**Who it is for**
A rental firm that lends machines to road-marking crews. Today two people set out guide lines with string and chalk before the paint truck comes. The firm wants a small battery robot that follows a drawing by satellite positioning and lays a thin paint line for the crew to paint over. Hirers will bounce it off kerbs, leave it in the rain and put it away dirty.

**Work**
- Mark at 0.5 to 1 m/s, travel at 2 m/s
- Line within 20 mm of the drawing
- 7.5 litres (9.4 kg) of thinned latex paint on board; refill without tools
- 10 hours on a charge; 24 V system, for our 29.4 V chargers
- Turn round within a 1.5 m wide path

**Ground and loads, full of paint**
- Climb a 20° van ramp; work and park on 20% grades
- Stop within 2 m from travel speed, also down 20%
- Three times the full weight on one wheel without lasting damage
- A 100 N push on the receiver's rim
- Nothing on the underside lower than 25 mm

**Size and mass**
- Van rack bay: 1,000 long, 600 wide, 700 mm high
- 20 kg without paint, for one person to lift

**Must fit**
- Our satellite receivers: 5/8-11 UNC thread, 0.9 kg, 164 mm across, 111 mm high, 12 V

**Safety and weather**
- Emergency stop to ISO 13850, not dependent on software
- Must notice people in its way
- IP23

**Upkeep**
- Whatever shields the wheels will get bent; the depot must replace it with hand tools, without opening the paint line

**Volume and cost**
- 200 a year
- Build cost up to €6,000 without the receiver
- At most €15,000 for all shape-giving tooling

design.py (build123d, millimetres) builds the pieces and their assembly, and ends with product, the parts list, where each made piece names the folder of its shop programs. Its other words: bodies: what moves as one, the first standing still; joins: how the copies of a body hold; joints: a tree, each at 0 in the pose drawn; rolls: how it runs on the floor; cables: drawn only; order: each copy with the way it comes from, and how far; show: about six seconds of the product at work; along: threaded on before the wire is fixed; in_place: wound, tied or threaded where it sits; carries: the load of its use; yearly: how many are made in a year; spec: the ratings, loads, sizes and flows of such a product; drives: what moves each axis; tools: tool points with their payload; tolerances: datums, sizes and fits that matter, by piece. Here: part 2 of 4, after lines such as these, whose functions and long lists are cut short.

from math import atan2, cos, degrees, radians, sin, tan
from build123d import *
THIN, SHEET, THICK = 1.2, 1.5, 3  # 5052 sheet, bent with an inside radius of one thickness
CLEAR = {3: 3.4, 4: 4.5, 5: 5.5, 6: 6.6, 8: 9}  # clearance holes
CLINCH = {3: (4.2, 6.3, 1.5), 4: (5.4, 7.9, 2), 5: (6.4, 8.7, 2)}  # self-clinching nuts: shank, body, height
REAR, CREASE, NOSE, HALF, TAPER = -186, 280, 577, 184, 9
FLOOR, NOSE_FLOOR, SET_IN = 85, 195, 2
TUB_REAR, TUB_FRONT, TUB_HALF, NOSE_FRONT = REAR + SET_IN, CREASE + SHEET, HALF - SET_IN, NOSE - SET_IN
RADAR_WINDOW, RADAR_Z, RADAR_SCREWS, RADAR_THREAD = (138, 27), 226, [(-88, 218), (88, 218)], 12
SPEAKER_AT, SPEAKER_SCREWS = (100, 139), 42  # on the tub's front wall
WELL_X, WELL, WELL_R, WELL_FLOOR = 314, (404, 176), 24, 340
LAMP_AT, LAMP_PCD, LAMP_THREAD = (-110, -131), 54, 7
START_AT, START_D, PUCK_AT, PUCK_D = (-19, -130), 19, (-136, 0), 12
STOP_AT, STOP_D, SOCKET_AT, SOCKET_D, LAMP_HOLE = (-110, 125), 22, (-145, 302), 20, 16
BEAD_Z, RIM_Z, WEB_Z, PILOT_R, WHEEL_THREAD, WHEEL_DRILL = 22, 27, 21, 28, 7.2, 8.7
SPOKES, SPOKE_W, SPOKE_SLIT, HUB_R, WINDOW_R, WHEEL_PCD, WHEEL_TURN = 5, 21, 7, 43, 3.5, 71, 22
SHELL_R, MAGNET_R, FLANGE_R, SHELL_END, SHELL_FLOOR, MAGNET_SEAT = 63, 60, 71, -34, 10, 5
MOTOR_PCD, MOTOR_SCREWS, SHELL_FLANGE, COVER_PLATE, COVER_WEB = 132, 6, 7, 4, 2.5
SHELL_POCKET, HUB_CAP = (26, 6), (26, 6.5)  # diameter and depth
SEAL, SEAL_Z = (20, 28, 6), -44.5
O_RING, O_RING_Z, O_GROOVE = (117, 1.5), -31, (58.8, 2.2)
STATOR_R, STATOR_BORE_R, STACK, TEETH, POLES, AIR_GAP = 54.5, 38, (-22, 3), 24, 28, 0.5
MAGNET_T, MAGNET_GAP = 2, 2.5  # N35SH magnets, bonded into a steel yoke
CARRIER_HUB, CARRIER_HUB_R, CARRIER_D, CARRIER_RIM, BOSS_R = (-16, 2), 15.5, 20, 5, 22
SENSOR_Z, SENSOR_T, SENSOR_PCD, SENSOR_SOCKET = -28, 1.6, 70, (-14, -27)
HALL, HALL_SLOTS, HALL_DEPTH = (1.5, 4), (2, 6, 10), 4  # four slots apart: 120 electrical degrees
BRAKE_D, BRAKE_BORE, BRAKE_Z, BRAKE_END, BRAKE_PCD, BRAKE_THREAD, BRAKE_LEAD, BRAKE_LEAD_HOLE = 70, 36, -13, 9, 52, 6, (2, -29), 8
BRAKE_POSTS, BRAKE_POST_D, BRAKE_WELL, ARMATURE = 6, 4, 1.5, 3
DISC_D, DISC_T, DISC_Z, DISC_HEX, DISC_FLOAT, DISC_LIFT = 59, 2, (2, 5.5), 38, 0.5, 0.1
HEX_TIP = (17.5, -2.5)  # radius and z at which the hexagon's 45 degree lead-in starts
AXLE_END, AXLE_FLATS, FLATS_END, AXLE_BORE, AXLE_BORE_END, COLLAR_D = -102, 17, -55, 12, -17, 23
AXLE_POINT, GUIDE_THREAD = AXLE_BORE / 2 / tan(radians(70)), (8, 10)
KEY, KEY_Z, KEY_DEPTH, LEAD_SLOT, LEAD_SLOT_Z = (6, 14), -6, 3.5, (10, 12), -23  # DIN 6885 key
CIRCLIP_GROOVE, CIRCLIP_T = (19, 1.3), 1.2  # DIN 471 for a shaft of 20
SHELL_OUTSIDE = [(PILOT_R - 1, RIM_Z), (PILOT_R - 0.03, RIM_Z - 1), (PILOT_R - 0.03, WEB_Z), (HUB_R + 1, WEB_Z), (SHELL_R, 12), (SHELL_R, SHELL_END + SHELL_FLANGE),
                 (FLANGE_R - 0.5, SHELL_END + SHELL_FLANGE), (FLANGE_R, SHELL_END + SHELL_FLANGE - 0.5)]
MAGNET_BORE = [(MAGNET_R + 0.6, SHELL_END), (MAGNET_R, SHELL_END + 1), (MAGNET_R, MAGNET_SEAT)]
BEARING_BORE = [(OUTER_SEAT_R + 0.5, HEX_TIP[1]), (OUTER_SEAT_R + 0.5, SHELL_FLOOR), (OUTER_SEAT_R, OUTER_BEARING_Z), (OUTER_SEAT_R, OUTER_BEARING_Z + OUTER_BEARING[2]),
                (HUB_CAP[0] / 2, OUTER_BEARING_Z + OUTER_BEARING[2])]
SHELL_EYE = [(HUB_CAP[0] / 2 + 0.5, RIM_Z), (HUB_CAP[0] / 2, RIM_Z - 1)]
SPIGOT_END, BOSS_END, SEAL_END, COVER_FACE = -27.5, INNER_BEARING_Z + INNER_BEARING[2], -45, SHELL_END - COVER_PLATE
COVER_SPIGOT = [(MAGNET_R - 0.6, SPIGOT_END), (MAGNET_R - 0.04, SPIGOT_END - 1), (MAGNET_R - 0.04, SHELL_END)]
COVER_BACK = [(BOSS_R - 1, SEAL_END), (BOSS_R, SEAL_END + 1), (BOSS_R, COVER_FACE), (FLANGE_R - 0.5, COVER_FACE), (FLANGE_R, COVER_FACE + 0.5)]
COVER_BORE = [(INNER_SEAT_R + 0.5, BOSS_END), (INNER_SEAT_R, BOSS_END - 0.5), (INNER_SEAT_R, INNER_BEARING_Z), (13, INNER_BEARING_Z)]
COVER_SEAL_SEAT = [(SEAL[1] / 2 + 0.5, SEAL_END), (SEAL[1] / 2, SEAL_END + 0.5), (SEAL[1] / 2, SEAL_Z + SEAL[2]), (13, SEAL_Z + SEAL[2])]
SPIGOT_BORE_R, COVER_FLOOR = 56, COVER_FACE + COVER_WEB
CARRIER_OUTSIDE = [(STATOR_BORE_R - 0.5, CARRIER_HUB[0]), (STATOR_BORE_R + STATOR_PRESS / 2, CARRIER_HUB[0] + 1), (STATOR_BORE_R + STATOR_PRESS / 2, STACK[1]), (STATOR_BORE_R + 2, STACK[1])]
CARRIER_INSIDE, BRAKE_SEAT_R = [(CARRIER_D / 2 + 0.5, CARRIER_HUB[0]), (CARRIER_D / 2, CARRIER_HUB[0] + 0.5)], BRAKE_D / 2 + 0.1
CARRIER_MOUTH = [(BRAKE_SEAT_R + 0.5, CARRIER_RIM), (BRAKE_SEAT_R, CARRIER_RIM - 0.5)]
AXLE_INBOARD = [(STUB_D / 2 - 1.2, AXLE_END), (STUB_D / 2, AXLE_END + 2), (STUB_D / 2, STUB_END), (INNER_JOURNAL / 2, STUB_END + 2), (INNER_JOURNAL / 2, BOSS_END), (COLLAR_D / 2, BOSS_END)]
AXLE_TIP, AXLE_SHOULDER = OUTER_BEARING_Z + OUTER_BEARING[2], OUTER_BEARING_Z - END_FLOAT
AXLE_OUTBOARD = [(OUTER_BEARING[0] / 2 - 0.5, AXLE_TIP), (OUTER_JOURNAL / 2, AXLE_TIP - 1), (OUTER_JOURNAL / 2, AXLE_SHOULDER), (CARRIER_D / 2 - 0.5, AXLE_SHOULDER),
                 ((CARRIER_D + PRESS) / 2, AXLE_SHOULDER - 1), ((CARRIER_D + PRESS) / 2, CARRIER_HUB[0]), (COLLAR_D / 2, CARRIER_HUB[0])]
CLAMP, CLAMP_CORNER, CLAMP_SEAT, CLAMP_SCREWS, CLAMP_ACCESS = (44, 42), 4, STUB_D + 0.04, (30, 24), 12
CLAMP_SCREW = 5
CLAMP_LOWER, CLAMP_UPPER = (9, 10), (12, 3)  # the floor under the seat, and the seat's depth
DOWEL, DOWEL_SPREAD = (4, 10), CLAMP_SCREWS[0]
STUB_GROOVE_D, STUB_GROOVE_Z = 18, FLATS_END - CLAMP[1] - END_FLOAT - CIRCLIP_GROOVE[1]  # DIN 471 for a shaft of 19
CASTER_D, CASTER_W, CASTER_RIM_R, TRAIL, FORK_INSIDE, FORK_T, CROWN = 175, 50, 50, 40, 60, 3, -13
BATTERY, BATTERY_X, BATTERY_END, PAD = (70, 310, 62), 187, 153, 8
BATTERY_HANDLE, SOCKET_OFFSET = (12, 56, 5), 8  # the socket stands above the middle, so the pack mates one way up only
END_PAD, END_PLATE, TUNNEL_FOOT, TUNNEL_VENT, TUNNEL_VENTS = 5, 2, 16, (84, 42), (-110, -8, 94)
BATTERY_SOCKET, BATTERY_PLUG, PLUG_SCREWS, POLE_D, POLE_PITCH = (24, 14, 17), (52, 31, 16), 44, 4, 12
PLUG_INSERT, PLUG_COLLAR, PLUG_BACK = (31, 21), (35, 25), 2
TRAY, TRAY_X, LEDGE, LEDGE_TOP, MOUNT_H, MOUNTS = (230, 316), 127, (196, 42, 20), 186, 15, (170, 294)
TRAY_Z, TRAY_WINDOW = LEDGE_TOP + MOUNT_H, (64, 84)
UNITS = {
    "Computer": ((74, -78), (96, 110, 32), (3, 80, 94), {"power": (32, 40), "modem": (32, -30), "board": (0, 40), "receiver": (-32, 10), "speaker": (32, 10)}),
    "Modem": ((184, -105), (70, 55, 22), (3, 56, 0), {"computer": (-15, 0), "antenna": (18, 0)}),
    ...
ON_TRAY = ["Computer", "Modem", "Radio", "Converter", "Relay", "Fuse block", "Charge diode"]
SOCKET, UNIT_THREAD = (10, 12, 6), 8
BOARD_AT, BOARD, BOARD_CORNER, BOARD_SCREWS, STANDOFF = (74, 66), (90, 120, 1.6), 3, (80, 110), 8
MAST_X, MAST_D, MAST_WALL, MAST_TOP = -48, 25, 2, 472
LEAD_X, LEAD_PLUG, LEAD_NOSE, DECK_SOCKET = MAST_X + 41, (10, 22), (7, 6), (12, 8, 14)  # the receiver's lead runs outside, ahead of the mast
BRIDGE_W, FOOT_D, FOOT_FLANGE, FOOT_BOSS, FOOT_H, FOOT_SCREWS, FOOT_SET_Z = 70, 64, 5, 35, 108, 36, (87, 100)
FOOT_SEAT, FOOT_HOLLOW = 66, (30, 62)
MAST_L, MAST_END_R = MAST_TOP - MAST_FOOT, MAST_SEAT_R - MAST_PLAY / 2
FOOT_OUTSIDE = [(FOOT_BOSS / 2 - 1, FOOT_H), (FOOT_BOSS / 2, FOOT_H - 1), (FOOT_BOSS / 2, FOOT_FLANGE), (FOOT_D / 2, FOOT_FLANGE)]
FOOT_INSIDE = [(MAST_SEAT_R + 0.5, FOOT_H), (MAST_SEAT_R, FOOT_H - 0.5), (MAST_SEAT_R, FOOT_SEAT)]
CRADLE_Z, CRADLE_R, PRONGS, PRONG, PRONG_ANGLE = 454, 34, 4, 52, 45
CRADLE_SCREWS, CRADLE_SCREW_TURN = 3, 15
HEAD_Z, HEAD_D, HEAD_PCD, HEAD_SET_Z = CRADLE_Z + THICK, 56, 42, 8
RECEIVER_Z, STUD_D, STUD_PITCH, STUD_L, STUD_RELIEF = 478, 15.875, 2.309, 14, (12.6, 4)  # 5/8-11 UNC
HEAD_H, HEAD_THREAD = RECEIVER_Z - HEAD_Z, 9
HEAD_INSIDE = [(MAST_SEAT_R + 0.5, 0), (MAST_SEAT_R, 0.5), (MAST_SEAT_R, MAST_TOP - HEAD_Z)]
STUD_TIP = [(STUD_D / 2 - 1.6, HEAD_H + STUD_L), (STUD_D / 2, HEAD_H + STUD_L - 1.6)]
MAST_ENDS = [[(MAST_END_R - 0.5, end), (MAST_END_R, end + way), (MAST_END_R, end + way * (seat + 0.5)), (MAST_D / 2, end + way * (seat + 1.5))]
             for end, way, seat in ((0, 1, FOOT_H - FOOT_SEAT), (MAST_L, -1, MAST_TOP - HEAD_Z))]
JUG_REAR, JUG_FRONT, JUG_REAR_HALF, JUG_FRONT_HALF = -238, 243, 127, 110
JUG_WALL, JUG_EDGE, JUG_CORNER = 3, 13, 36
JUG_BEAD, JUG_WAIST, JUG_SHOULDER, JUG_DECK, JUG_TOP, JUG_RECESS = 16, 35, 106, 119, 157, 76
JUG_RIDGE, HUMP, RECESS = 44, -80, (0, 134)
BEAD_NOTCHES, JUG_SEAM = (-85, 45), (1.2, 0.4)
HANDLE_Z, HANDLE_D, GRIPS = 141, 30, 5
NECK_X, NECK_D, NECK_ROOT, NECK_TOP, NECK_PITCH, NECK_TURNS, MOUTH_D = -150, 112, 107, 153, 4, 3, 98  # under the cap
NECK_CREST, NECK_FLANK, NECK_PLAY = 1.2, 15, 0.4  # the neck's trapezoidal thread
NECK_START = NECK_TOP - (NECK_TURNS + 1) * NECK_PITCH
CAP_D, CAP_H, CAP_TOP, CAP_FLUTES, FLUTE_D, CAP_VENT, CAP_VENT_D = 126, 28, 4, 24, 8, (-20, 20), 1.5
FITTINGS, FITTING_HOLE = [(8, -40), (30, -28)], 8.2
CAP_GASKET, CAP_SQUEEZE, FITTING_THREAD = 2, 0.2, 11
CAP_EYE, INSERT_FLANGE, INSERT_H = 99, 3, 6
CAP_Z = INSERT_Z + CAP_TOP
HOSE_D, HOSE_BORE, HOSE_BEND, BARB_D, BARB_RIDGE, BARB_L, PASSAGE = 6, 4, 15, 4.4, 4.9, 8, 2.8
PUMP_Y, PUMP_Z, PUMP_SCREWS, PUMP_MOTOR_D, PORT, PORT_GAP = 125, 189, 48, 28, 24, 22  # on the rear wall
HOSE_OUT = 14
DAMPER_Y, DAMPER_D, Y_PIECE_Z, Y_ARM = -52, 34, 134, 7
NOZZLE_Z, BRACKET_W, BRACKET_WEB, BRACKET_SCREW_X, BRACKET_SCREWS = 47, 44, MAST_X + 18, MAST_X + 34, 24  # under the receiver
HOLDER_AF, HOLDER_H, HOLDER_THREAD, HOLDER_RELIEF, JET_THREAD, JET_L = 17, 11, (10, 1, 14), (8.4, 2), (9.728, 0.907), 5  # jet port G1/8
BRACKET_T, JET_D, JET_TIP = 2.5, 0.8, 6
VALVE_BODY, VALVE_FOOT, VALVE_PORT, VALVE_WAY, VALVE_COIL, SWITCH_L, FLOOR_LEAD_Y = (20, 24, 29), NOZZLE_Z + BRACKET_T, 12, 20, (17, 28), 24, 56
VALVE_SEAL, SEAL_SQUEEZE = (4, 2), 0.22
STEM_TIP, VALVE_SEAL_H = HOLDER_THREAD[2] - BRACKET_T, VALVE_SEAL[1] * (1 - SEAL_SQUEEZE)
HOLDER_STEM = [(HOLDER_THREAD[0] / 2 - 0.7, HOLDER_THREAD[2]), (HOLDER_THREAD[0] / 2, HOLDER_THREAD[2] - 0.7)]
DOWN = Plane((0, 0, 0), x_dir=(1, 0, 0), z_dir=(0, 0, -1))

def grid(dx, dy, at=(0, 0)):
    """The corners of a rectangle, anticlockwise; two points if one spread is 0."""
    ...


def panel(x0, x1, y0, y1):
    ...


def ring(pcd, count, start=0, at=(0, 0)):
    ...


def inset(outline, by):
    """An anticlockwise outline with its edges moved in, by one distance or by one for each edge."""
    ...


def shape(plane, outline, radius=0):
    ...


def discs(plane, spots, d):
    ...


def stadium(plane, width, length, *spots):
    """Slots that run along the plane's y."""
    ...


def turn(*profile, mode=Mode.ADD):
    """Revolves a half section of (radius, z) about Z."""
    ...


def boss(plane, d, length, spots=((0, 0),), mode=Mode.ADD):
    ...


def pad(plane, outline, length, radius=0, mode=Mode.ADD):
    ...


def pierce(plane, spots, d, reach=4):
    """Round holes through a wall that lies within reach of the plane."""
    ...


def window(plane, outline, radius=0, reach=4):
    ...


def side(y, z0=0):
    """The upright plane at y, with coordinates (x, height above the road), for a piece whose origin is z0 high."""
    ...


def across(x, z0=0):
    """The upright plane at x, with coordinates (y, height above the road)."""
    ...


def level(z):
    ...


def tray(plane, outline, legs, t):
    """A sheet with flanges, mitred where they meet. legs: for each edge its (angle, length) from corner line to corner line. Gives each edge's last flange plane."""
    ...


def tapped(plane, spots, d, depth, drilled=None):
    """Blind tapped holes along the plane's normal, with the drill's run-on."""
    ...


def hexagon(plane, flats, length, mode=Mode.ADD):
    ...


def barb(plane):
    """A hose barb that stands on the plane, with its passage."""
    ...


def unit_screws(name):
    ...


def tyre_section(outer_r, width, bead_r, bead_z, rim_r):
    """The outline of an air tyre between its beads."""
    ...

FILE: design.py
def make_caster_tyre():
    with BuildPart() as tyre:
        revolve(tyre_section(CASTER_D / 2, CASTER_W, 43, 18, CASTER_RIM_R), Axis.Z)
        for z, depth in ((-14, 5.5), (-5, 2), (5, 2), (14, 5.5)):
            turn(*grid(10, 2, (CASTER_D / 2 - depth + 5, z)), mode=Mode.SUBTRACT)
        for plane in (level(5), DOWN.offset(5)):
            with BuildSketch(plane):
                with PolarLocations(CASTER_D / 2, 40):
                    Rectangle(9, 2)
            extrude(amount=CASTER_W / 2, mode=Mode.SUBTRACT)
    return tyre.part


# ---------------------------------------------------------------- jug and cap


def jug_plan(by):
    return inset([(JUG_REAR, -JUG_REAR_HALF), (JUG_FRONT, -JUG_FRONT_HALF), (JUG_FRONT, JUG_FRONT_HALF), (JUG_REAR, JUG_REAR_HALF)], by)


def jug_core():
    """The upper body, smaller all round by its edge radius: plan, gable and side outline in common."""
    e = JUG_EDGE
    gable = lambda half: [(-half - 5, 0), (half + 5, 0), (half + 5, JUG_SHOULDER - e - 5), (half - JUG_FRONT_HALF + JUG_RIDGE - 4, JUG_TOP - e),
                          (JUG_FRONT_HALF - half - JUG_RIDGE + 4, JUG_TOP - e), (-half - 5, JUG_SHOULDER - e - 5)]
    with BuildPart() as core:
        loft([shape(across(JUG_REAR), gable(JUG_REAR_HALF)), shape(across(JUG_FRONT), gable(JUG_FRONT_HALF))], ruled=True)
        pad(level(JUG_WAIST + e - 3), jug_plan(e), JUG_TOP, JUG_CORNER - e, Mode.INTERSECT)
        deck, floor, high = JUG_DECK - e, JUG_RECESS - e, JUG_TOP + 20
        with BuildSketch(Plane.XZ) as scoops:
            Polygon((JUG_REAR - 10, deck), (HUMP, deck), (HUMP + high - deck, high), (JUG_REAR - 10, high), align=None)
            Polygon((RECESS[0] - e + 5, floor), (RECESS[1] + e - 8, floor), (RECESS[1] + e + 18, high), (RECESS[0] - e - 6, high), align=None)
            fillet([v for v in scoops.vertices() if v.Y < high - 1 and v.X > JUG_REAR], e + 8)
        extrude(amount=HALF, both=True, mode=Mode.SUBTRACT)
    return core.part


def jug_handle(under):
    """Half section of the handle about its axis, with a swell for each finger."""
    r, first, pitch = HANDLE_D / 2 - under, RECESS[0] + 7, (RECESS[1] - RECESS[0] - 14) / GRIPS
    waves = [(first + k * pitch / 2, r + (3 if k % 2 else -2)) for k in range(2 * GRIPS + 1)]
    start, end = waves[0][0] - 40, waves[-1][0] + 40
    with BuildSketch(level(HANDLE_Z)) as section:
        Polygon((start, 0), (end, 0), (end, r - 2), *reversed(waves), (start, r - 2), align=None)
        fillet([v for v in section.vertices() if v.Y > r], 20 - under)
        fillet([v for v in section.vertices() if abs(v.Y - r + 2) < 0.01 and start < v.X < end], 6 + under)
    return section.sketch


def jug_body(under):
    """The jug's outside, or the face that lies so far under it."""
    with BuildPart() as body:
        add(offset(jug_core(), JUG_EDGE - under, mode=Mode.PRIVATE))
        revolve(jug_handle(under), Axis((0, 0, HANDLE_Z), (1, 0, 0)))
        fillet(body.edges(Select.NEW), 2 + under)
        boss(level(JUG_DECK - 10), NECK_ROOT - 2 * under, NECK_TOP - JUG_DECK + 10 - under, [(NECK_X, 0)])
        fillet(body.edges(Select.NEW), 2 + under)
        pad(level(JUG_WAIST - 6), jug_plan(under + 4), 14, JUG_CORNER - under - 4)
        with BuildPart() as base:
            pad(level(JUG_BEAD + under), jug_plan(under + 1), JUG_WAIST + 4 - JUG_BEAD - 2 * under, JUG_CORNER - under - 1)
            fillet(base.edges().filter_by(Plane.XY), 8 - under)
            pad(level(under), grid(WELL[0] - 3 - 2 * under, WELL[1] - 3 - 2 * under), JUG_BEAD + 6, WELL_R - under)
            fillet(base.edges(Select.NEW), 1 + under)
            fillet(base.edges().group_by(Axis.Z)[0], 7 - under)
    return body.part


def neck_thread(start, turns, play=0, mode=Mode.ADD):
    """The ridge of the neck's thread, or with play the cap's groove, upward from a point of its axis."""
    root, crest, half = NECK_ROOT / 2 - 0.2, NECK_D / 2 + play, (NECK_CREST + play) / 2
    foot = half + (crest - root) * tan(radians(NECK_FLANK))
    path = Wire([Edge.make_helix(NECK_PITCH, NECK_PITCH / 2, root)])
    half_turn = sweep(shape(Plane.XZ, [(root, -foot), (crest, -half), (crest, half), (root, foot)]), path, is_frenet=True, mode=Mode.PRIVATE)
    add([Pos(start) * Pos(0, 0, k * NECK_PITCH / 2) * Rot(0, 0, 90 + 180 * k) * half_turn for k in range(2 * turns)], mode=mode)


def jug_outside():
    """The face that the mould forms. The thread stands out from the neck, which keeps its whole wall."""
    with BuildPart() as body:
        add(jug_body(0))
        for x, top in ((JUG_REAR, JUG_DECK), (JUG_FRONT, JUG_TOP)):  # the mould's seam
            pad(level(JUG_WAIST + JUG_EDGE), grid(2 * JUG_SEAM[1], JUG_SEAM[0], (x, 0)), top - JUG_WAIST - 2 * JUG_EDGE - 1)
        neck_thread((NECK_X, 0, NECK_START), NECK_TURNS)
        with BuildSketch(level(JUG_BEAD)):
            with Locations(*[(x, 0) for x in BEAD_NOTCHES]):
                Rectangle(4, 2 * JUG_REAR_HALF)
            Polygon(*jug_plan(1.6), align=None, mode=Mode.SUBTRACT)
        extrude(amount=JUG_WAIST - JUG_BEAD, mode=Mode.SUBTRACT)
    return body.part


def make_jug():
    with BuildPart() as jug:
        add(jug_outside())
        add(jug_body(JUG_WALL), mode=Mode.SUBTRACT)
        pierce(level(NECK_TOP), [(NECK_X, 0)], MOUTH_D)
    return jug.part


CAP_OUTSIDE = [(CAP_D / 2 - 4, 0), (CAP_D / 2 - 1, -1.5), (CAP_D / 2, -4)]
CAP_BORE_R, CAP_RELIEF, FLUTE_PCD = NECK_ROOT / 2 + NECK_PLAY, (NECK_D / 2 + NECK_PLAY + 0.2, 7), CAP_D + FLUTE_D - 3
CAP_LEAD_IN, CAP_THREAD_END = CAP_RELIEF[0] - CAP_BORE_R, -CAP_TOP - CAP_RELIEF[1]
CAP_MOUTH = [(CAP_RELIEF[0], -CAP_H), (CAP_BORE_R, CAP_LEAD_IN - CAP_H)]
CAP_RUN_OUT = [(CAP_BORE_R, CAP_THREAD_END - CAP_LEAD_IN), (CAP_RELIEF[0], CAP_THREAD_END)]
INSERT_EDGE = [(MOUTH_D / 2 - 1, -INSERT_H), (MOUTH_D / 2 - 0.3, 1 - INSERT_H), (MOUTH_D / 2 - 0.3, -INSERT_FLANGE), (NECK_ROOT / 2, -INSERT_FLANGE)]


def make_cap():
    """A union ring, hanging from its top face: it turns alone, and draws the insert down on the gasket."""
    tight = NECK_PLAY * (0.5 + tan(radians(NECK_FLANK)))  # the gasket lifts it until the flanks bear
    with BuildPart() as cap:
        turn((CAP_EYE / 2, 0), *CAP_OUTSIDE, (CAP_D / 2, -CAP_H), *CAP_MOUTH, *CAP_RUN_OUT, (CAP_RELIEF[0], -CAP_TOP), (CAP_EYE / 2, -CAP_TOP))
        neck_thread((0, 0, WELL_FLOOR + NECK_START - 2 * NECK_PITCH - CAP_Z + tight), NECK_TURNS + 3, NECK_PLAY, Mode.SUBTRACT)
        pierce(Plane.XY, ring(FLUTE_PCD, CAP_FLUTES), FLUTE_D, CAP_H)
    return cap.part


def make_cap_insert():
    """Carries both pickups; for a refill the two hoses are uncoupled, and it lifts straight out."""
    with BuildPart() as insert:
        turn((0, 0), (0, -INSERT_H), *INSERT_EDGE, (NECK_ROOT / 2, 0))
        pierce(Plane.XY, FITTINGS, FITTING_HOLE, INSERT_H)
        pierce(Plane.XY, [CAP_VENT], CAP_VENT_D, INSERT_H)
    return insert.part


# ---------------------------------------------------------------- receiver, lamp and panel fittings

RECEIVER_TOP, RECEIVER_PANEL = 107, (58, 28, 32)
FLAP_PLANE, FLAP = across(60), grid(36, 22, (0, 35))


def make_receiver():
    """The magnesium lower case; it screws onto the 5/8-11 stud."""
    with BuildPart() as case:
        turn((0, STUD_L + 2), (STUD_D / 2, STUD_L + 2), (STUD_D / 2, 0), (46, 0), (57, 7), (67, 36), (77, 58), (77, 80), (0, 80))
        pad(across(-80), grid(RECEIVER_PANEL[0], RECEIVER_PANEL[1], (0, RECEIVER_PANEL[2])), 25, 6, Mode.SUBTRACT)
        pad(FLAP_PLANE, FLAP, 25, 2, Mode.SUBTRACT)
        boss(Plane.XY, *LEAD_NOSE, [(LEAD_X - MAST_X, 0)], Mode.SUBTRACT)  # socket for power and data
    return case.part


def make_receiver_band():
    with BuildPart() as band:
        revolve(shape(Plane.XZ, [(77, 58), (81, 59), (82, 70), (81, 81), (77, 82)]), Axis.Z)
    return band.part


def make_receiver_dome():
    with BuildPart() as dome:
        with BuildSketch(Plane.XZ):
            with BuildLine():
                Polyline((14, RECEIVER_TOP), (0, RECEIVER_TOP), (0, 80), (77, 80), (77, 83))
                Spline((77, 83), (58, 95), (34, 104), (14, RECEIVER_TOP), tangents=[(-1, 0.9), (-1, 0)])
            make_face()
        revolve(axis=Axis.Z)
    return dome.part


def make_antenna_cap():
    with BuildPart() as cap:
        turn((0, RECEIVER_TOP), (13, RECEIVER_TOP), (13, RECEIVER_TOP + 2), (11, RECEIVER_TOP + 4), (0, RECEIVER_TOP + 4))
    return cap.part


def make_receiver_panel():
    with BuildPart() as panel:
        pad(across(-66), grid(RECEIVER_PANEL[0], RECEIVER_PANEL[1], (0, RECEIVER_PANEL[2])), 11, 6)
        boss(across(-66), 14, 0.6, [(0, 26)], Mode.SUBTRACT)
        boss(across(-67), 11, 1.6, [(0, 26)])
        boss(across(-66.5), 3, 0.5, [(y, 39) for y in (-18, -6, 6, 18)])
    return panel.part


def make_receiver_flap():
    with BuildPart() as flap:
        pad(FLAP_PLANE, FLAP, 9, 2)
    return flap.part


LAMP_KNUCKLE, LAMP_NECK, LAMP_LENS, LAMP_TOP = 62, 110, 182, 236


def make_lamp():
    """Foot, folding knuckle and body of the stack light, with the slots of its buzzer."""
    with BuildPart() as lamp:
        turn((0, 0), (33, 0), (33, 7), (31, 9), (19, 10), (16, 14), (16, LAMP_NECK - 4), (26, LAMP_NECK), (28.5, LAMP_NECK + 3), (28.5, LAMP_LENS), (0, LAMP_LENS))
        with BuildPart() as knuckle:
            boss(side(19), 48, 38, [(0, LAMP_KNUCKLE)])
            fillet(knuckle.edges().filter_by(GeomType.CIRCLE), 4)
        for y in (-19, 19):
            pierce(side(y), [(0, LAMP_KNUCKLE)], 13, 3)
        boss(side(18), 8, 36, [(0, LAMP_KNUCKLE)])
        hexagon(side(-15, -LAMP_KNUCKLE), 4, 3, Mode.SUBTRACT)
        with BuildSketch(side(0.4, -LAMP_KNUCKLE)):  # the seam between the knuckle's halves
            Circle(25)
            Circle(23, mode=Mode.SUBTRACT)
            Rectangle(33, 50, mode=Mode.SUBTRACT)
        extrude(amount=0.8, mode=Mode.SUBTRACT)
        with BuildSketch(level(LAMP_LENS - 9)):
            with PolarLocations(28.5, 12):
                Rectangle(5, 8)
        extrude(amount=2.5, mode=Mode.SUBTRACT)
        boss(Plane.XY, 4, LAMP_THREAD, ring(LAMP_PCD, 4, 45), Mode.SUBTRACT)
        boss(level(LAMP_THREAD), 7, 4, ring(LAMP_PCD, 4, 45), Mode.SUBTRACT)
    return lamp.part


def make_lamp_lens():
    with BuildPart() as lens:
        turn((0, LAMP_LENS), (29.5, LAMP_LENS), (29.5, LAMP_TOP), (0, LAMP_TOP))
        for k in (1, 2, 3):
            turn(*grid(2, 1.5, (29.5, LAMP_LENS + k * (LAMP_TOP - LAMP_LENS) / 4)), mode=Mode.SUBTRACT)
        boss(level(LAMP_LENS), 12, LAMP_TOP - LAMP_LENS, ring(70.6, 36), Mode.SUBTRACT)  # shallow flutes
    return lens.part


def make_lamp_cap():
    with BuildPart() as cap:
        turn((0, LAMP_TOP), (30, LAMP_TOP), (30, LAMP_TOP + 5), (28, LAMP_TOP + 7), (0, LAMP_TOP + 7))
    return cap.part


def make_start_button():
    with BuildPart() as button:
        turn((0, 1.5), (7.5, 1.5), (7.5, 0.8), (8.2, 0.8), (8.2, 2), (10, 2), (11.5, 0), (START_D / 2, 0), (START_D / 2, -16), (8, -16), (8, -32), (0, -32))
    return button.part


def make_stop_button():
    with BuildPart() as button:
        turn((0, 30), (10, 29.5), (16, 26), (16, 20), (9, 17), (9, 9), (14, 9), (14, 0), (STOP_D / 2, 0), (STOP_D / 2, -16), (10, -16), (10, -42), (0, -42))
    return button.part


def make_puck_antenna():
    with BuildPart() as puck:
        turn((0, 19), (20, 19), (23, 16), (23, 0), (PUCK_D / 2, 0), (PUCK_D / 2, -14), (0, -14))
    return puck.part


def make_charge_socket():
    with BuildPart() as socket:
        turn((0, 1), (7, 1), (7, 5), (10, 5), (10, 2.5), (13, 2), (13, 0), (SOCKET_D / 2, 0), (SOCKET_D / 2, -14), (7, -14), (7, -20), (0, -20))
    return socket.part


def make_socket_cap():
    """Stretched over the socket's collar; the tab is for a thumb."""
    with BuildPart() as cap:
        turn((0, 5), (9.7, 5), (9.7, 2.5), (12.5, 2.5), (12.5, 6), (11.5, 7), (0, 7))
        pad(level(4.5), panel(-4, 4, 11, 20), 1.5, 1)
    return cap.part


def make_deck_socket():
    d, high, deep = DECK_SOCKET
    with BuildPart() as socket:
        turn((0, high), (d / 2, high), (d / 2, 2), (d / 2 + 3, 2), (d / 2 + 3, 0), (d / 2, 0), (d / 2, -deep), (0, -deep))
        boss(DOWN.offset(-high), *LEAD_NOSE, mode=Mode.SUBTRACT)
    return socket.part


def make_lead_plug():
    d, length = LEAD_PLUG
    with BuildPart() as plug_body:
        turn((0, 0), (d / 2, 0), (d / 2, length - 8), (d / 2 - 2, length), (0, length))
        boss(DOWN, *LEAD_NOSE)
    return plug_body.part


def make_radar():
    """Its face fills the nose's window; x = 0 is the inside of the wall."""
    with BuildPart() as radar:
        pad(across(-18), grid(196, 36), 18, 4)
        pad(across(0), grid(RADAR_WINDOW[0] - 2, RADAR_WINDOW[1] - 2), 1, 2)
        boss(across(-RADAR_THREAD), 5, RADAR_THREAD, [(y, z - RADAR_Z) for y, z in RADAR_SCREWS], Mode.SUBTRACT)
        pad(across(-18 - SOCKET[2]), grid(*SOCKET[:2]), SOCKET[2], 1)
    return radar.part


# ---------------------------------------------------------------- mast


def make_cradle():
    """Its slots let it turn by a whole prong's pitch: it is set with a gap under the receiver's socket."""
    prong, pitch = [(PRONG_ANGLE, PRONG)], 360 / PRONGS
    with BuildPart() as cradle:
        tray(Plane.XY, ring(2 * CRADLE_R / cos(radians(pitch / 4)), 2 * PRONGS, pitch / 4), [prong, []] * PRONGS, THICK)
        pierce(Plane.XY, [(0, 0)], MAST_D + 0.6)
        with BuildSketch():
            with BuildLine(mode=Mode.PRIVATE) as arc:
                CenterArc((0, 0), HEAD_PCD / 2, -pitch / 2, pitch)
            with PolarLocations(0, CRADLE_SCREWS, CRADLE_SCREW_TURN):
                SlotArc(arc.wire(), CLEAR[4])
        extrude(amount=THICK, mode=Mode.SUBTRACT)
    return cradle.part


def make_mast_head():
    relief_r, relief_top = STUD_RELIEF[0] / 2, HEAD_H + STUD_RELIEF[1]
    with BuildPart() as head:
        turn((0, HEAD_INSIDE[-1][1]), *reversed(HEAD_INSIDE), (HEAD_D / 2, 0), (HEAD_D / 2, HEAD_H - 1), (HEAD_D / 2 - 1, HEAD_H), (relief_r, HEAD_H), (relief_r, relief_top),
             (STUD_D / 2, relief_top), *reversed(STUD_TIP), (0, HEAD_H + STUD_L))
        tapped(Plane.XY, ring(HEAD_PCD, CRADLE_SCREWS, CRADLE_SCREW_TURN), 4, HEAD_THREAD)
        for plane in (side(HEAD_D), across(-HEAD_D)):  # set screws square to each other press the tube to the far wall
            boss(plane, 5, HEAD_D, [(0, HEAD_SET_Z)], Mode.SUBTRACT)
    return head.part


def make_mast():
    """Both ends are turned to suit their sockets."""
    bore_r = MAST_D / 2 - MAST_WALL
    with BuildPart() as mast:
        turn((bore_r, 0), *MAST_ENDS[0], *reversed(MAST_ENDS[1]), (bore_r, MAST_L))
    return mast.part


def make_mast_foot():
    """Stands up through the cover. Mast, head and receiver lift out of it as one, and turn in it to bring the receiver's socket ahead."""
    with BuildPart() as foot:
        turn((0, 0), (FOOT_D / 2, 0), *reversed(FOOT_OUTSIDE), *FOOT_INSIDE, (0, FOOT_SEAT))
        boss(Plane.XY, *FOOT_HOLLOW, mode=Mode.SUBTRACT)
        pierce(Plane.XY, grid(FOOT_SCREWS, FOOT_SCREWS), CLEAR[5], FOOT_FLANGE)
        boss(side(FOOT_BOSS), 5, FOOT_BOSS, [(0, z) for z in FOOT_SET_Z], Mode.SUBTRACT)
    return foot.part


# ---------------------------------------------------------------- inside the hub motor


def make_axle():
    """Quenched and tempered, with a yield of 750 MPa. A guide rod, screwed into its tip, leads the outer bearing while the magnets pass over the stator."""
    with BuildPart() as axle:
        turn((AXLE_BORE / 2, AXLE_END), *AXLE_INBOARD, *reversed(AXLE_OUTBOARD), (0, AXLE_TIP), (0, AXLE_BORE_END + AXLE_POINT), (AXLE_BORE / 2, AXLE_BORE_END))
        for s in (-1, 1):
            pad(level(AXLE_END), grid(COLLAR_D, 4, (0, s * (AXLE_FLATS / 2 + 2))), FLATS_END - AXLE_END, mode=Mode.SUBTRACT)
        extrude(stadium(side(COLLAR_D / 2), *KEY, (0, KEY_Z)), amount=(COLLAR_D - CARRIER_D) / 2 + KEY_DEPTH, mode=Mode.SUBTRACT)
        extrude(stadium(side(0), *LEAD_SLOT, (0, LEAD_SLOT_Z)), amount=COLLAR_D, mode=Mode.SUBTRACT)
        for d, z in ((CIRCLIP_GROOVE[0], CARRIER_HUB[1]), (STUB_GROOVE_D, STUB_GROOVE_Z)):
            turn(*panel(d / 2, COLLAR_D / 2, z, z + CIRCLIP_GROOVE[1]), mode=Mode.SUBTRACT)
        tapped(DOWN.offset(-AXLE_TIP), [(0, 0)], *GUIDE_THREAD)
    return axle.part


def shaft_circlip(groove_d):
    bore_r = groove_d / 2
    eyes = grid(5, 0, (0, -bore_r - 2))
    with BuildPart() as circlip:
        boss(Plane.XY, 2 * bore_r + 4.2, CIRCLIP_T, [(0, 0.5)])
        boss(Plane.XY, 4.4, CIRCLIP_T, eyes)
        pierce(Plane.XY, [(0, 0)], 2 * bore_r)
        pierce(Plane.XY, eyes, 2)
        window(Plane.XY, panel(-0.6, 0.6, -2 * bore_r, 0))
    return circlip.part


def make_slot_bush():
    """Lines the slot where the motor's leads enter the axle."""
    with BuildPart() as liner:
        extrude(stadium(side(-3), *LEAD_SLOT, (0, LEAD_SLOT_Z)), amount=COLLAR_D / 2 - 2)
        extrude(stadium(side(-3), LEAD_SLOT[0] - 2, LEAD_SLOT[1] - 2, (0, LEAD_SLOT_Z)), amount=COLLAR_D, mode=Mode.SUBTRACT)
        boss(DOWN, AXLE_BORE, -AXLE_END, mode=Mode.SUBTRACT)
    return liner.part


def make_axle_bush():
    """Lines the axle's mouth."""
    with BuildPart() as liner:
        turn((AXLE_BORE / 2 - 0.5, 6), (AXLE_BORE / 2 - 0.5, -1), (AXLE_BORE / 2 + 1.5, -1), (AXLE_BORE / 2 + 1.5, 0), (AXLE_BORE / 2, 0), (AXLE_BORE / 2, 6))
    return liner.part


def make_key():
    with BuildPart() as key:
        extrude(stadium(side(CARRIER_D / 2 - KEY_DEPTH + KEY[0]), *KEY, (0, KEY_Z)), amount=KEY[0])
    return key.part


KEYWAY_TO = CARRIER_D / 2 - KEY_DEPTH + KEY[0] + 0.3
SENSOR_SCREWS, BRAKE_SCREWS, JACK_SCREWS = ring(SENSOR_PCD, 3, 90), ring(BRAKE_PCD, 3, 90), ring(MOTOR_PCD, 2, 180 / MOTOR_SCREWS)
SHELL_POCKETS = ring(WHEEL_PCD, SPOKES, 180 / SPOKES)
HALL_PLANES = [level(SENSOR_Z).rotated((0, 0, (slot + 0.5) * 360 / TEETH)) for slot in HALL_SLOTS]
HALL_R = STATOR_R - 0.2 - HALL[0] / 2


def make_stator_carrier():
    """A cup: the stator sits round it, the brake in it."""
    with BuildPart() as carrier:
        turn(*CARRIER_OUTSIDE, (STATOR_BORE_R + 2, CARRIER_RIM), *CARRIER_MOUTH, (BRAKE_SEAT_R, BRAKE_Z),
             (CARRIER_HUB_R, BRAKE_Z), (CARRIER_HUB_R, CARRIER_HUB[1]), (CARRIER_D / 2, CARRIER_HUB[1]), *reversed(CARRIER_INSIDE))
        window(Plane.XY, grid(KEY[0], KEYWAY_TO, (0, KEYWAY_TO / 2)), reach=-CARRIER_HUB[0])
        pierce(level(BRAKE_Z), BRAKE_SCREWS, CLEAR[4])
        pierce(level(BRAKE_Z), [BRAKE_LEAD], BRAKE_LEAD_HOLE)
    return carrier.part


def make_brake():
    """Magnet body, armature, middle plate and end plate. Without current, springs in the body clamp both discs between the plates; it is drawn lifted."""
    r, bore_r, lining_r, face, armature = BRAKE_D / 2, BRAKE_BORE / 2, DISC_HEX / 2 + 4, DISC_Z[0] - DISC_LIFT, DISC_Z[0] - ARMATURE
    with BuildPart() as brake:
        turn((bore_r, BRAKE_Z), (r - 0.5, BRAKE_Z), (r, BRAKE_Z + 0.5), (r, armature), (r - 0.5, armature), (r - 0.5, face), (lining_r, face), (bore_r, face - lining_r + bore_r))
        boss(level(armature), BRAKE_POST_D, BRAKE_END - armature, ring(DISC_D + 2 * DISC_FLOAT + BRAKE_POST_D, BRAKE_POSTS))  # the posts keep the discs centred
        for disc, end in zip(DISC_Z, (DISC_Z[1] - DISC_LIFT, BRAKE_END)):
            turn(*panel(lining_r, r - 0.5, disc + DISC_T + DISC_LIFT, end))
        boss(level(BRAKE_Z), 4, BRAKE_THREAD, BRAKE_SCREWS, Mode.SUBTRACT)
        boss(level(BRAKE_Z), BRAKE_LEAD_HOLE - 2, BRAKE_WELL, [BRAKE_LEAD], Mode.SUBTRACT)
    return brake.part


def make_brake_disc():
    """Lined on both faces; it slides on the hexagon of the motor shell."""
    with BuildPart() as disc:
        boss(Plane.XY, DISC_D, DISC_T)
        hexagon(Plane.XY, DISC_HEX + 0.2, DISC_T, Mode.SUBTRACT)
        chamfer(disc.faces().sort_by(Axis.Z)[-1].inner_wires()[0].edges(), 0.4)
    return disc.part


def stator_lamination():
    with BuildSketch(level(STACK[0])) as lamination:
        Circle(STATOR_BORE_R + 4)
        with PolarLocations(STATOR_R - 7, TEETH):
            Rectangle(13, 5.5)
        with PolarLocations(STATOR_R - 0.5, TEETH):
            Rectangle(3, 11.5)
        Circle(STATOR_R, mode=Mode.INTERSECT)
        Circle(STATOR_BORE_R, mode=Mode.SUBTRACT)
    return lamination.sketch


def make_stator():
    """Three posts of its end insulator carry the sensor board, and notches in the tooth tips take the Hall sensors, which clocks them to the winding."""
    with BuildPart() as stator:
        extrude(stator_lamination(), amount=STACK[1] - STACK[0])
        with BuildSketch(level(SENSOR_Z)):
            with PolarLocations(SENSOR_PCD / 2 + 1.5, len(SENSOR_SCREWS), 90):
                Rectangle(10, 7)
        extrude(amount=STACK[0] - SENSOR_Z)
        boss(level(SENSOR_Z), 3, STACK[0] - SENSOR_Z, SENSOR_SCREWS, Mode.SUBTRACT)
        for plane in HALL_PLANES:
            pad(plane, grid(HALL[0] + 1, HALL[1] + 0.2, (HALL_R, 0)), STACK[0] - SENSOR_Z + HALL_DEPTH + 0.5, mode=Mode.SUBTRACT)
    return stator.part


def make_winding():
    with BuildPart() as winding:
        revolve(shape(Plane.XZ, grid(9.5, STACK[1] - STACK[0] + 10, (STATOR_BORE_R + 9, sum(STACK) / 2)), 3), Axis.Z)
        extrude(stator_lamination(), amount=STACK[1] - STACK[0], mode=Mode.SUBTRACT)
    return winding.part


def make_magnet_ring():
    face, start = STATOR_R + AIR_GAP, STACK[0] - 2
    with BuildPart() as rotor:
        turn((face, start), (MAGNET_R - 0.03, start), (MAGNET_R - 0.03, MAGNET_SEAT), (face, MAGNET_SEAT))
        with BuildSketch(level(start)):
            with PolarLocations(face, POLES):
                Rectangle(2 * MAGNET_T, MAGNET_GAP)
        extrude(amount=MAGNET_SEAT - start, mode=Mode.SUBTRACT)
    return rotor.part


def make_sensor_board():
    """The encoder's read head, a keyed socket, and three arms over the winding that hold the Hall sensors in the tooth tips, 0.7 from the magnets."""
    with BuildPart() as board:
        turn(*panel(BOSS_R + 1, STATOR_BORE_R + 2, SENSOR_Z - SENSOR_T, SENSOR_Z))
        for plane in HALL_PLANES:
            pad(plane.offset(-SENSOR_T), panel(STATOR_BORE_R, STATOR_R, -HALL[1], HALL[1]), SENSOR_T)
            pad(plane, grid(*HALL, (HALL_R, 0)), STACK[0] - SENSOR_Z + HALL_DEPTH)
        pad(level(SENSOR_Z), grid(8, 8, SENSOR_SOCKET), 9.5, 1)
        pierce(level(SENSOR_Z), SENSOR_SCREWS, CLEAR[3])
    return board.part


def bush(bore, outside, z0, z1):
    with BuildPart() as part:
        turn((bore / 2, z0), (outside / 2, z0), (outside / 2, z1), (bore / 2, z1))
    return part.part


def make_encoder_ring():
    """Incremental: the driver starts on the Hall sensors and zeroes the count at their first edge, so the ring goes on at any angle."""
    return bush(2 * BOSS_R + 0.1, 2 * BOSS_R + 12, COVER_FLOOR, SENSOR_Z - SENSOR_T - 1)

def make_motor_shell():
    """It goes on with 24 V on the brake, let down against the magnets by a jack on its wheel threads: the cone centres each loose disc, and a sixth of a turn finds its hexagon."""
    tip_r, tip_z = HEX_TIP
    with BuildPart() as shell:
        turn(*SHELL_OUTSIDE, (FLANGE_R, SHELL_END), *MAGNET_BORE, (tip_r + MAGNET_SEAT - tip_z, MAGNET_SEAT), HEX_TIP, *BEARING_BORE, *reversed(SHELL_EYE))
        with BuildSketch(level(tip_z)):
            Circle(SPIGOT_BORE_R)
            RegularPolygon(DISC_HEX / 2, 6, major_radius=False, mode=Mode.SUBTRACT)
        extrude(amount=SHELL_FLOOR - tip_z, mode=Mode.SUBTRACT)
        boss(level(SHELL_FLOOR), *SHELL_POCKET, SHELL_POCKETS, Mode.SUBTRACT)
        tapped(DOWN.offset(-WEB_Z), ring(WHEEL_PCD, SPOKES), 5, WHEEL_THREAD, WHEEL_DRILL)  # blind, so that the motor stays sealed
        boss(level(SHELL_END), 4, SHELL_FLANGE, ring(MOTOR_PCD, MOTOR_SCREWS), Mode.SUBTRACT)
    return shell.part


def make_hub_cap():
    """Shuts the shell's eye once the guide rod is out."""
    d, deep = HUB_CAP
    with BuildPart() as cap:
        turn((0, 0), (d / 2, 0), (d / 2, 0.5 - deep), (d / 2 - 0.5, -deep), (d / 2 - 1.5, -deep), (d / 2 - 1.5, -1.5), (0, -1.5))
    return cap.part


def make_motor_cover():
    with BuildPart() as cover:
        turn(*COVER_BACK, (FLANGE_R, SHELL_END), *reversed(COVER_SPIGOT), (SPIGOT_BORE_R, SPIGOT_END), (SPIGOT_BORE_R, COVER_FLOOR), (BOSS_R, COVER_FLOOR), (BOSS_R, BOSS_END),
             *COVER_BORE, *reversed(COVER_SEAL_SEAT))
        turn(*grid(4, O_GROOVE[1], (O_GROOVE[0] + 2, O_RING_Z)), mode=Mode.SUBTRACT)
        boss(level(COVER_FACE), CLEAR[4], COVER_PLATE, ring(MOTOR_PCD, MOTOR_SCREWS), Mode.SUBTRACT)
        boss(level(COVER_FACE), 4, COVER_PLATE, JACK_SCREWS, Mode.SUBTRACT)  # jacking threads, to open the motor
    return cover.part


def bearing_rings(bore, outside, width, race):
    """The balls hold the two rings together."""
    track = lambda r, half: [(r, width), (r, width / 2 + half), (r - 0.5, width / 2 + half), (r - 0.5, width / 2 - half), (r, width / 2 - half), (r, 0)]
    with BuildPart() as inner:
        turn((bore / 2, 0), (bore / 2, width), *track(race / 2, 1.1))
    with BuildPart() as outer:
        turn((outside / 2, 0), (outside / 2, width), *track(race / 2 + 0.1, 1))
    return inner.part, outer.part


def make_seal():
    bore, outside, width = SEAL
    with BuildPart() as seal:
        turn((outside / 2, 0), (outside / 2, width), (outside / 2 - 1.5, width), (outside / 2 - 1.5, 1.5), (bore / 2 + 2, 1.5), (bore / 2 + 2, width - 1), (bore / 2, width - 1),
             (bore / 2, 3), (bore / 2 + 1, 0))
    return seal.part


def o_ring(bore, cord):
    with BuildPart() as seal:
        Torus((bore + cord) / 2, cord / 2)
    return seal.part


def clamp_half(floor, seat, holes):
    """The slot's floor bears on a flat of the axle."""
    with BuildPart() as clamp:
        pad(Plane.XY, grid(*CLAMP), floor + seat, CLAMP_CORNER)
        pad(level(floor), grid(CLAMP_SEAT, 2 * CLAMP[1]), seat, mode=Mode.SUBTRACT)
        pierce(Plane.XY, grid(*CLAMP_SCREWS), holes, floor + seat)
    return clamp.part


def make_axle_clamp():
    """Its flanks reach past the axle's middle and aim it; two dowels fix it on the channel."""
    with BuildPart() as clamp:
        add(clamp_half(*CLAMP_LOWER, CLEAR[CLAMP_SCREW]))
        pierce(Plane.XY, grid(DOWEL_SPREAD, 0), DOWEL[0], sum(CLAMP_LOWER))
    return clamp.part


def make_axle_cap():
    """Its four screws, at 4.5 N m, grip the flats with 18 kN; a circlip behind the clamp keeps the wheel on should they slacken."""
    return clamp_half(*CLAMP_UPPER, CLAMP_SCREW)


# ---------------------------------------------------------------- battery and electronics


def make_battery():
    """y = 0 is the end with the socket. The handle reaches the door, and leaves 20 x 46 for two fingers."""
    (wide, high, bar), reach = BATTERY_HANDLE, TUB_HALF + BATTERY_END - BATTERY[1]
    with BuildPart() as battery:
        pad(side(0), grid(BATTERY[0], BATTERY[2]), BATTERY[1], 5)
        pad(side(BATTERY_SOCKET[2]), grid(*BATTERY_SOCKET[:2], (0, SOCKET_OFFSET)), BATTERY_SOCKET[2], 2)
        boss(side(BATTERY_SOCKET[2]), POLE_D, 11, grid(POLE_PITCH, 0, (0, SOCKET_OFFSET)), Mode.SUBTRACT)
        pad(side(-BATTERY[1]), grid(wide, high), reach, 2)
        pad(side(-BATTERY[1]), grid(2 * wide, high - 2 * bar), reach - bar, mode=Mode.SUBTRACT)
    return battery.part


PLUG_MOUTH = BATTERY_SOCKET[2] - 4


def make_battery_plug():
    """The plug's frame, screwed behind the tunnel's end; its back takes the push on the insert."""
    with BuildPart() as frame:
        pad(Plane.XY, grid(*BATTERY_PLUG[:2]), BATTERY_PLUG[2] + PLUG_BACK, 3)
        window(Plane.XY, grid(*PLUG_COLLAR), 5, BATTERY_PLUG[2])
        boss(Plane.XY, 3, UNIT_THREAD, grid(PLUG_SCREWS, 0), Mode.SUBTRACT)
    return frame.part


def make_plug_collar():
    """Rubber: it lets the insert follow the pack by 1 each way."""
    with BuildPart() as collar:
        pad(Plane.XY, grid(*PLUG_COLLAR), BATTERY_PLUG[2], 5)
        window(Plane.XY, grid(*PLUG_INSERT), 3, BATTERY_PLUG[2])
    return collar.part


def make_plug_insert():
    """The pack's socket slides into it as the door is shut."""
    with BuildPart() as insert:
        pad(Plane.XY, grid(*PLUG_INSERT), BATTERY_PLUG[2], 3)
        pad(Plane.XY, grid(BATTERY_SOCKET[0] + 0.6, BATTERY_SOCKET[1] + 0.6), PLUG_MOUTH, 2.3, Mode.SUBTRACT)
        chamfer(insert.faces().sort_by(Axis.Z)[0].inner_wires()[0].edges(), 1.5)
    return insert.part


def make_plug_contact():
    with BuildPart() as pin:
        turn((0, 2), (POLE_D / 2 - 0.8, 2), (POLE_D / 2, 3), (POLE_D / 2, PLUG_MOUTH), (0, PLUG_MOUTH))
    return pin.part


def make_battery_pad():
    with BuildPart() as mat:
        pad(Plane.XY, grid(BATTERY[0] - 10, BATTERY[1] - 10), PAD, 5)
    return mat.part


def make_end_pad():
    with BuildPart() as mat:
        pad(Plane.XY, grid(BATTERY[0] - 6, BATTERY[2] - 12), END_PAD, 5)
        window(Plane.XY, grid(PLUG_SCREWS + 8, BATTERY_SOCKET[1] + 6, (0, SOCKET_OFFSET)), 3, END_PAD)
    return mat.part


TRAY_SCREWS = [p for name in ON_TRAY for p in unit_screws(name)]
BOARD_POSTS, TRAY_MOUNTS = grid(*BOARD_SCREWS, BOARD_AT), grid(*MOUNTS, (TRAY_X, 0))


def make_electronics_tray():
    rim, own = [(90, 12)], lambda spots: [(x - TRAY_X, y) for x, y in spots]
    with BuildPart() as plate:
        tray(Plane.XY, grid(*TRAY), [[], rim, [], rim], THIN)
        pierce(Plane.XY, own(TRAY_SCREWS), CLEAR[3])
        pierce(Plane.XY, own(BOARD_POSTS), CLINCH[3][0])
        pierce(Plane.XY, own(TRAY_MOUNTS), CLEAR[4])
        for at in own([BOARD_AT, UNITS["Computer"][0]]):
            window(Plane.XY, grid(*TRAY_WINDOW, at), 10)
    return plate.part


def make_tray_mount():
    with BuildPart() as mount:
        turn((0, -6), (2, -6), (2, 0), (7.5, 0), (7.5, MOUNT_H), (2, MOUNT_H), (2, MOUNT_H - 6), (0, MOUNT_H - 6))
    return mount.part


def make_control_board():
    with BuildPart() as board:
        pad(Plane.XY, grid(*BOARD[:2]), BOARD[2], BOARD_CORNER)
        pierce(Plane.XY, grid(*BOARD_SCREWS), 3.2)
    return board.part


def cased_unit(name):
    """A case with tapped holes in its base and keyed sockets on its lid."""
    _, (length, width, height), (thread, dx, dy), sockets = UNITS[name]
    with BuildPart() as case:
        pad(Plane.XY, grid(length, width), height, 3)
        chamfer(case.edges().group_by(Axis.Z)[-1], 1)
        boss(Plane.XY, thread, UNIT_THREAD, grid(dx, dy), Mode.SUBTRACT)
        for at in sockets.values():
            pad(level(height), grid(*SOCKET[:2], at), SOCKET[2])
    return case.part


def make_inertial_unit():
    _, (length, width, height), (thread, dx, dy), _ = UNITS["Inertial unit"]
    with BuildPart() as case:
        pad(Plane.XY, grid(length, width), 4, 3)
        pad(Plane.XY, grid(length, dy - 10), height)
        pad(level(height), grid(*SOCKET[:2]), SOCKET[2])
        pierce(Plane.XY, grid(dx, dy), CLEAR[thread])
    return case.part


def make_speaker():
    with BuildPart() as speaker:
        pad(Plane.XY, grid(SPEAKER_SCREWS + 9, SPEAKER_SCREWS + 9), 8, 4)
        turn((0, 8), (20, 8), (14, 18), (0, 18))
        turn((0, 0), (19, 0), (6, 6), (0, 6), mode=Mode.SUBTRACT)
        pierce(Plane.XY, grid(SPEAKER_SCREWS, SPEAKER_SCREWS), 3, 8)
    return speaker.part


# ---------------------------------------------------------------- paint line


def port(x, y, way):
    """The plane of a barb's root on a fitting of the rear wall."""
    return Plane((x, y, HOSE_OUT), x_dir=(0, 0, 1), z_dir=way)


def eared_flange(spread, middle, thickness):
    with BuildSketch() as flange:
        Circle(middle / 2)
        with Locations(*grid(0, spread)):
            Circle(5)
        Polygon((-3.5, -spread / 2 - 3.5), (3.5, -spread / 2 - 3.5), (middle / 2 - 2.5, -10), (middle / 2 - 2.5, 10), (3.5, spread / 2 + 3.5), (-3.5, spread / 2 + 3.5),
                (2.5 - middle / 2, 10), (2.5 - middle / 2, -10), align=None)
    extrude(flange.sketch, amount=thickness)
    pierce(Plane.XY, grid(0, spread), CLEAR[3])


def make_pump():
    """Head and gear motor of a peristaltic pump; its tube runs from barb to barb round the rotor."""
    # the tube is drawn as an open passage, though a roller always pinches it shut
    with BuildPart() as pump:
        eared_flange(PUMP_SCREWS, 38, 3)
        turn((0, -48), (PUMP_MOTOR_D / 2, -48), (PUMP_MOTOR_D / 2, 0), (17, 0), (17, 22), (15, 24), (8.6, 24), (8.6, 8), (1.55, 8), (1.55, 0), (0, 0))
        for y in (-PORT_GAP / 2, PORT_GAP / 2):
            pad(across(0), grid(9, 10, (y, HOSE_OUT)), PORT, 2)
            barb(port(PORT, y, (1, 0, 0)))
            boss(across(0), PASSAGE, PORT, [(y, HOSE_OUT)], Mode.SUBTRACT)
        revolve(discs(across(0), [(PORT_GAP / 2, HOSE_OUT)], PASSAGE), Axis.Z, 180, mode=Mode.SUBTRACT)
        boss(level(8), 17.2, 16, mode=Mode.SUBTRACT)
    return pump.part


def make_pump_rotor():
    with BuildPart() as rotor:
        turn((0, 0.1), (1.5, 0.1), (1.5, 8.1), (8.5, 8.1), (8.5, 10), (2, 10), (2, 20), (8.5, 20), (8.5, 23), (0, 23))
        boss(level(10), 6, 10, ring(10.8, 3))
        boss(level(23), 2.5, 1.5, ring(10.8, 3))
    return rotor.part


DAMPER_PORT = DAMPER_D / 2 + 2


def make_damper():
    with BuildPart() as damper:
        eared_flange(DAMPER_D + 10, DAMPER_D + 3, 3)
        turn((0, 0), (DAMPER_D / 2, 0), (DAMPER_D / 2, 20), (11, 20), (9, 24), (0, 24))
        boss(level(20), 4, 2, ring(DAMPER_D - 6, 6))
        pad(across(-DAMPER_PORT), grid(9, 9, (0, HOSE_OUT)), 2 * DAMPER_PORT, 2)
        for s in (-1, 1):
            barb(port(s * DAMPER_PORT, 0, (s, 0, 0)))
        pierce(across(0), [(0, HOSE_OUT)], PASSAGE, DAMPER_D)
    return damper.part


Y_PORT = 8


def make_y_piece():
    with BuildPart() as fitting:
        pad(Plane.XY, grid(42, 2 * Y_PORT - 4), 3, 4)
        pad(Plane.XY, grid(2 * Y_ARM + 8, 2 * Y_PORT), HOSE_OUT + 5, 2)
        for x, s in ((-Y_ARM, 1), (Y_ARM, 1), (0, -1)):
            barb(port(x, s * Y_PORT, (0, s, 0)))
            boss(port(x, 0, (0, s, 0)), PASSAGE, Y_PORT, mode=Mode.SUBTRACT)
        pad(level(HOSE_OUT - 2), grid(2 * Y_ARM + 4, 4), 4, mode=Mode.SUBTRACT)
        pierce(Plane.XY, grid(32, 0), CLEAR[3])
    return fitting.part


def make_nozzle_bracket():
    """Hangs from z = 0; the slots set the nozzle along the robot."""
    web = BRACKET_WEB - MAST_X
    with BuildPart() as bracket:
        tray(DOWN, [(web, -BRACKET_W / 2), (web + 32, -BRACKET_W / 2), (web + 32, BRACKET_W / 2), (web, BRACKET_W / 2)], [[], [], [], [(90, FLOOR - NOZZLE_Z - BRACKET_T), (-90, web + 14)]], BRACKET_T)
        with BuildSketch(DOWN):
            with Locations(*grid(0, BRACKET_SCREWS, (BRACKET_SCREW_X - MAST_X + 2, 0))):
                SlotCenterToCenter(8, CLEAR[5])
        extrude(amount=BRACKET_T, mode=Mode.SUBTRACT)
        pierce(level(NOZZLE_Z - FLOOR), [(0, 0)], HOLDER_THREAD[0] + 0.4)
    return bracket.part


JET_DRILL = (8.8, JET_L + 3.5)


def make_nozzle_holder():
    """A hollow bolt: it is screwed up through the bracket into the valve, which need not turn."""
    with BuildPart() as holder:
        hexagon(DOWN, HOLDER_AF, HOLDER_H)
        turn((0, HOLDER_STEM[0][1]), *HOLDER_STEM, (HOLDER_THREAD[0] / 2, HOLDER_RELIEF[1]), (HOLDER_RELIEF[0] / 2, HOLDER_RELIEF[1]), (HOLDER_RELIEF[0] / 2, 0), (0, 0))
        boss(level(-HOLDER_H), JET_THREAD[0], JET_L + 1, mode=Mode.SUBTRACT)
        boss(level(-HOLDER_H), *JET_DRILL, mode=Mode.SUBTRACT)
        pierce(Plane.XY, [(0, 0)], PASSAGE, 30)
    return holder.part


def make_paint_valve():
    """Stands on the bracket and shuts the line right above the jet; an O-ring in its port seals on the holder's tip."""
    # the seat is drawn open, though a spring shuts it without current
    length, width, height = VALVE_BODY
    inlet = Plane((0, 0, VALVE_WAY), x_dir=(0, 0, 1), z_dir=(-1, 0, 0))
    with BuildPart() as valve:
        pad(Plane.XY, grid(length, width), height, 2)
        boss(side(width / 2 + VALVE_COIL[1]), *VALVE_COIL, [(0, VALVE_WAY)])
        barb(inlet.offset(length / 2))
        boss(inlet, PASSAGE, length / 2, mode=Mode.SUBTRACT)
        boss(Plane.XY, HOLDER_THREAD[0], VALVE_PORT, mode=Mode.SUBTRACT)
        boss(Plane.XY, VALVE_SEAL[0] + 2 * VALVE_SEAL[1], STEM_TIP + VALVE_SEAL_H, mode=Mode.SUBTRACT)
        boss(Plane.XY, HOSE_BORE, VALVE_WAY + 2, mode=Mode.SUBTRACT)
        boss(side(0), PASSAGE, width, [(0, VALVE_WAY)], Mode.SUBTRACT)
        boss(side(JET_L + 1 - width / 2), JET_THREAD[0], JET_L + 1, [(0, VALVE_WAY)], Mode.SUBTRACT)  # G1/8 port for the pressure switch
    return valve.part


def make_pressure_switch():
    with BuildPart() as switch:
        hexagon(Plane.XY, 14, 6)
        turn((0, -JET_L), (JET_THREAD[0] / 2, -JET_L), (JET_THREAD[0] / 2, 6), (8.5, 6), (8.5, SWITCH_L - 6), (4, SWITCH_L), (0, SWITCH_L))
    return switch.part


def make_jet():
    """Two wings let it be unscrewed by hand."""
    with BuildPart() as jet:
        hexagon(DOWN, 13, 3)
        pad(DOWN, grid(3, 24), 3, 1)
        turn((0, JET_L), (JET_THREAD[0] / 2, JET_L), (JET_THREAD[0] / 2, -3), (2, -JET_TIP), (0, -JET_TIP))
        turn((0, JET_L), (1.5, JET_L), (1.5, 2 - JET_TIP), (JET_D / 2, 1 - JET_TIP), (JET_D / 2, -JET_TIP), (0, -JET_TIP), mode=Mode.SUBTRACT)
    return jet.part


FITTING_HEX, LUER_NOSE, LUER_THREAD = 2, (4.2, 6), (7.8, 2.5)  # Luer lock, ISO 80369-7; its taper is drawn straight
LUER_TOP = FITTING_HEX + LUER_NOSE[1]
LUER_BARB = LUER_TOP + 2


def make_cap_fitting():
    with BuildPart() as fitting:
        hexagon(Plane.XY, 11, FITTING_HEX)
        boss(DOWN, 8, FITTING_THREAD)
        boss(Plane.XY, LUER_THREAD[0], LUER_TOP)
        boss(level(FITTING_HEX), *LUER_NOSE, mode=Mode.SUBTRACT)
        barb(DOWN.offset(FITTING_THREAD))
        pierce(Plane.XY, [(0, 0)], PASSAGE, FITTING_THREAD)
    return fitting.part


def make_hose_coupling():
    """Its fluted ring turns alone and frees it from the cap; the standing pump shuts the hose's other end, so the paint stays in."""
    with BuildPart() as coupling:
        turn((0, LUER_BARB), (4.5, LUER_BARB), (5.5, LUER_BARB - 1), (5.5, FITTING_HEX + 1), (LUER_THREAD[0] / 2, FITTING_HEX + 1), (LUER_THREAD[0] / 2, LUER_TOP),
             (LUER_NOSE[0] / 2, LUER_TOP), (LUER_NOSE[0] / 2, FITTING_HEX + 1), (LUER_NOSE[0] / 2 - 0.3, FITTING_HEX + 0.5), (0, FITTING_HEX + 0.5))
        pierce(Plane.XY, ring(12, 10), 2, LUER_BARB)
        barb(level(LUER_BARB))
        pierce(Plane.XY, [(0, 0)], PASSAGE, LUER_BARB)
    return coupling.part


STRAINER_Z, STRAINER_H, STRAINER_R, STRAINER_SLOT, STRAINER_SLOTS = WELL_FLOOR + JUG_WALL + 3, 22, 8, 0.25, 14


def make_strainer():
    """A wedge-wire screen on four rods, shut below; its slots are under a third of the jet."""
    inside = STRAINER_R - 1
    with BuildPart() as strainer:
        turn((0, 0), (STRAINER_R, 0), (STRAINER_R, STRAINER_H), (PASSAGE / 2, STRAINER_H), (PASSAGE / 2, STRAINER_H - 2), (inside, STRAINER_H - 4), (inside, 1.5), (0, 1.5))
        with BuildSketch(Plane.XZ):
            with Locations(*[(STRAINER_R, 3 + k) for k in range(STRAINER_SLOTS)]):
                Rectangle(4, STRAINER_SLOT)
        revolve(axis=Axis.Z, mode=Mode.SUBTRACT)
        boss(Plane.XY, 1.5, STRAINER_H, ring(2 * inside - 0.5, 4, 45))
        barb(level(STRAINER_H))
    return strainer.part
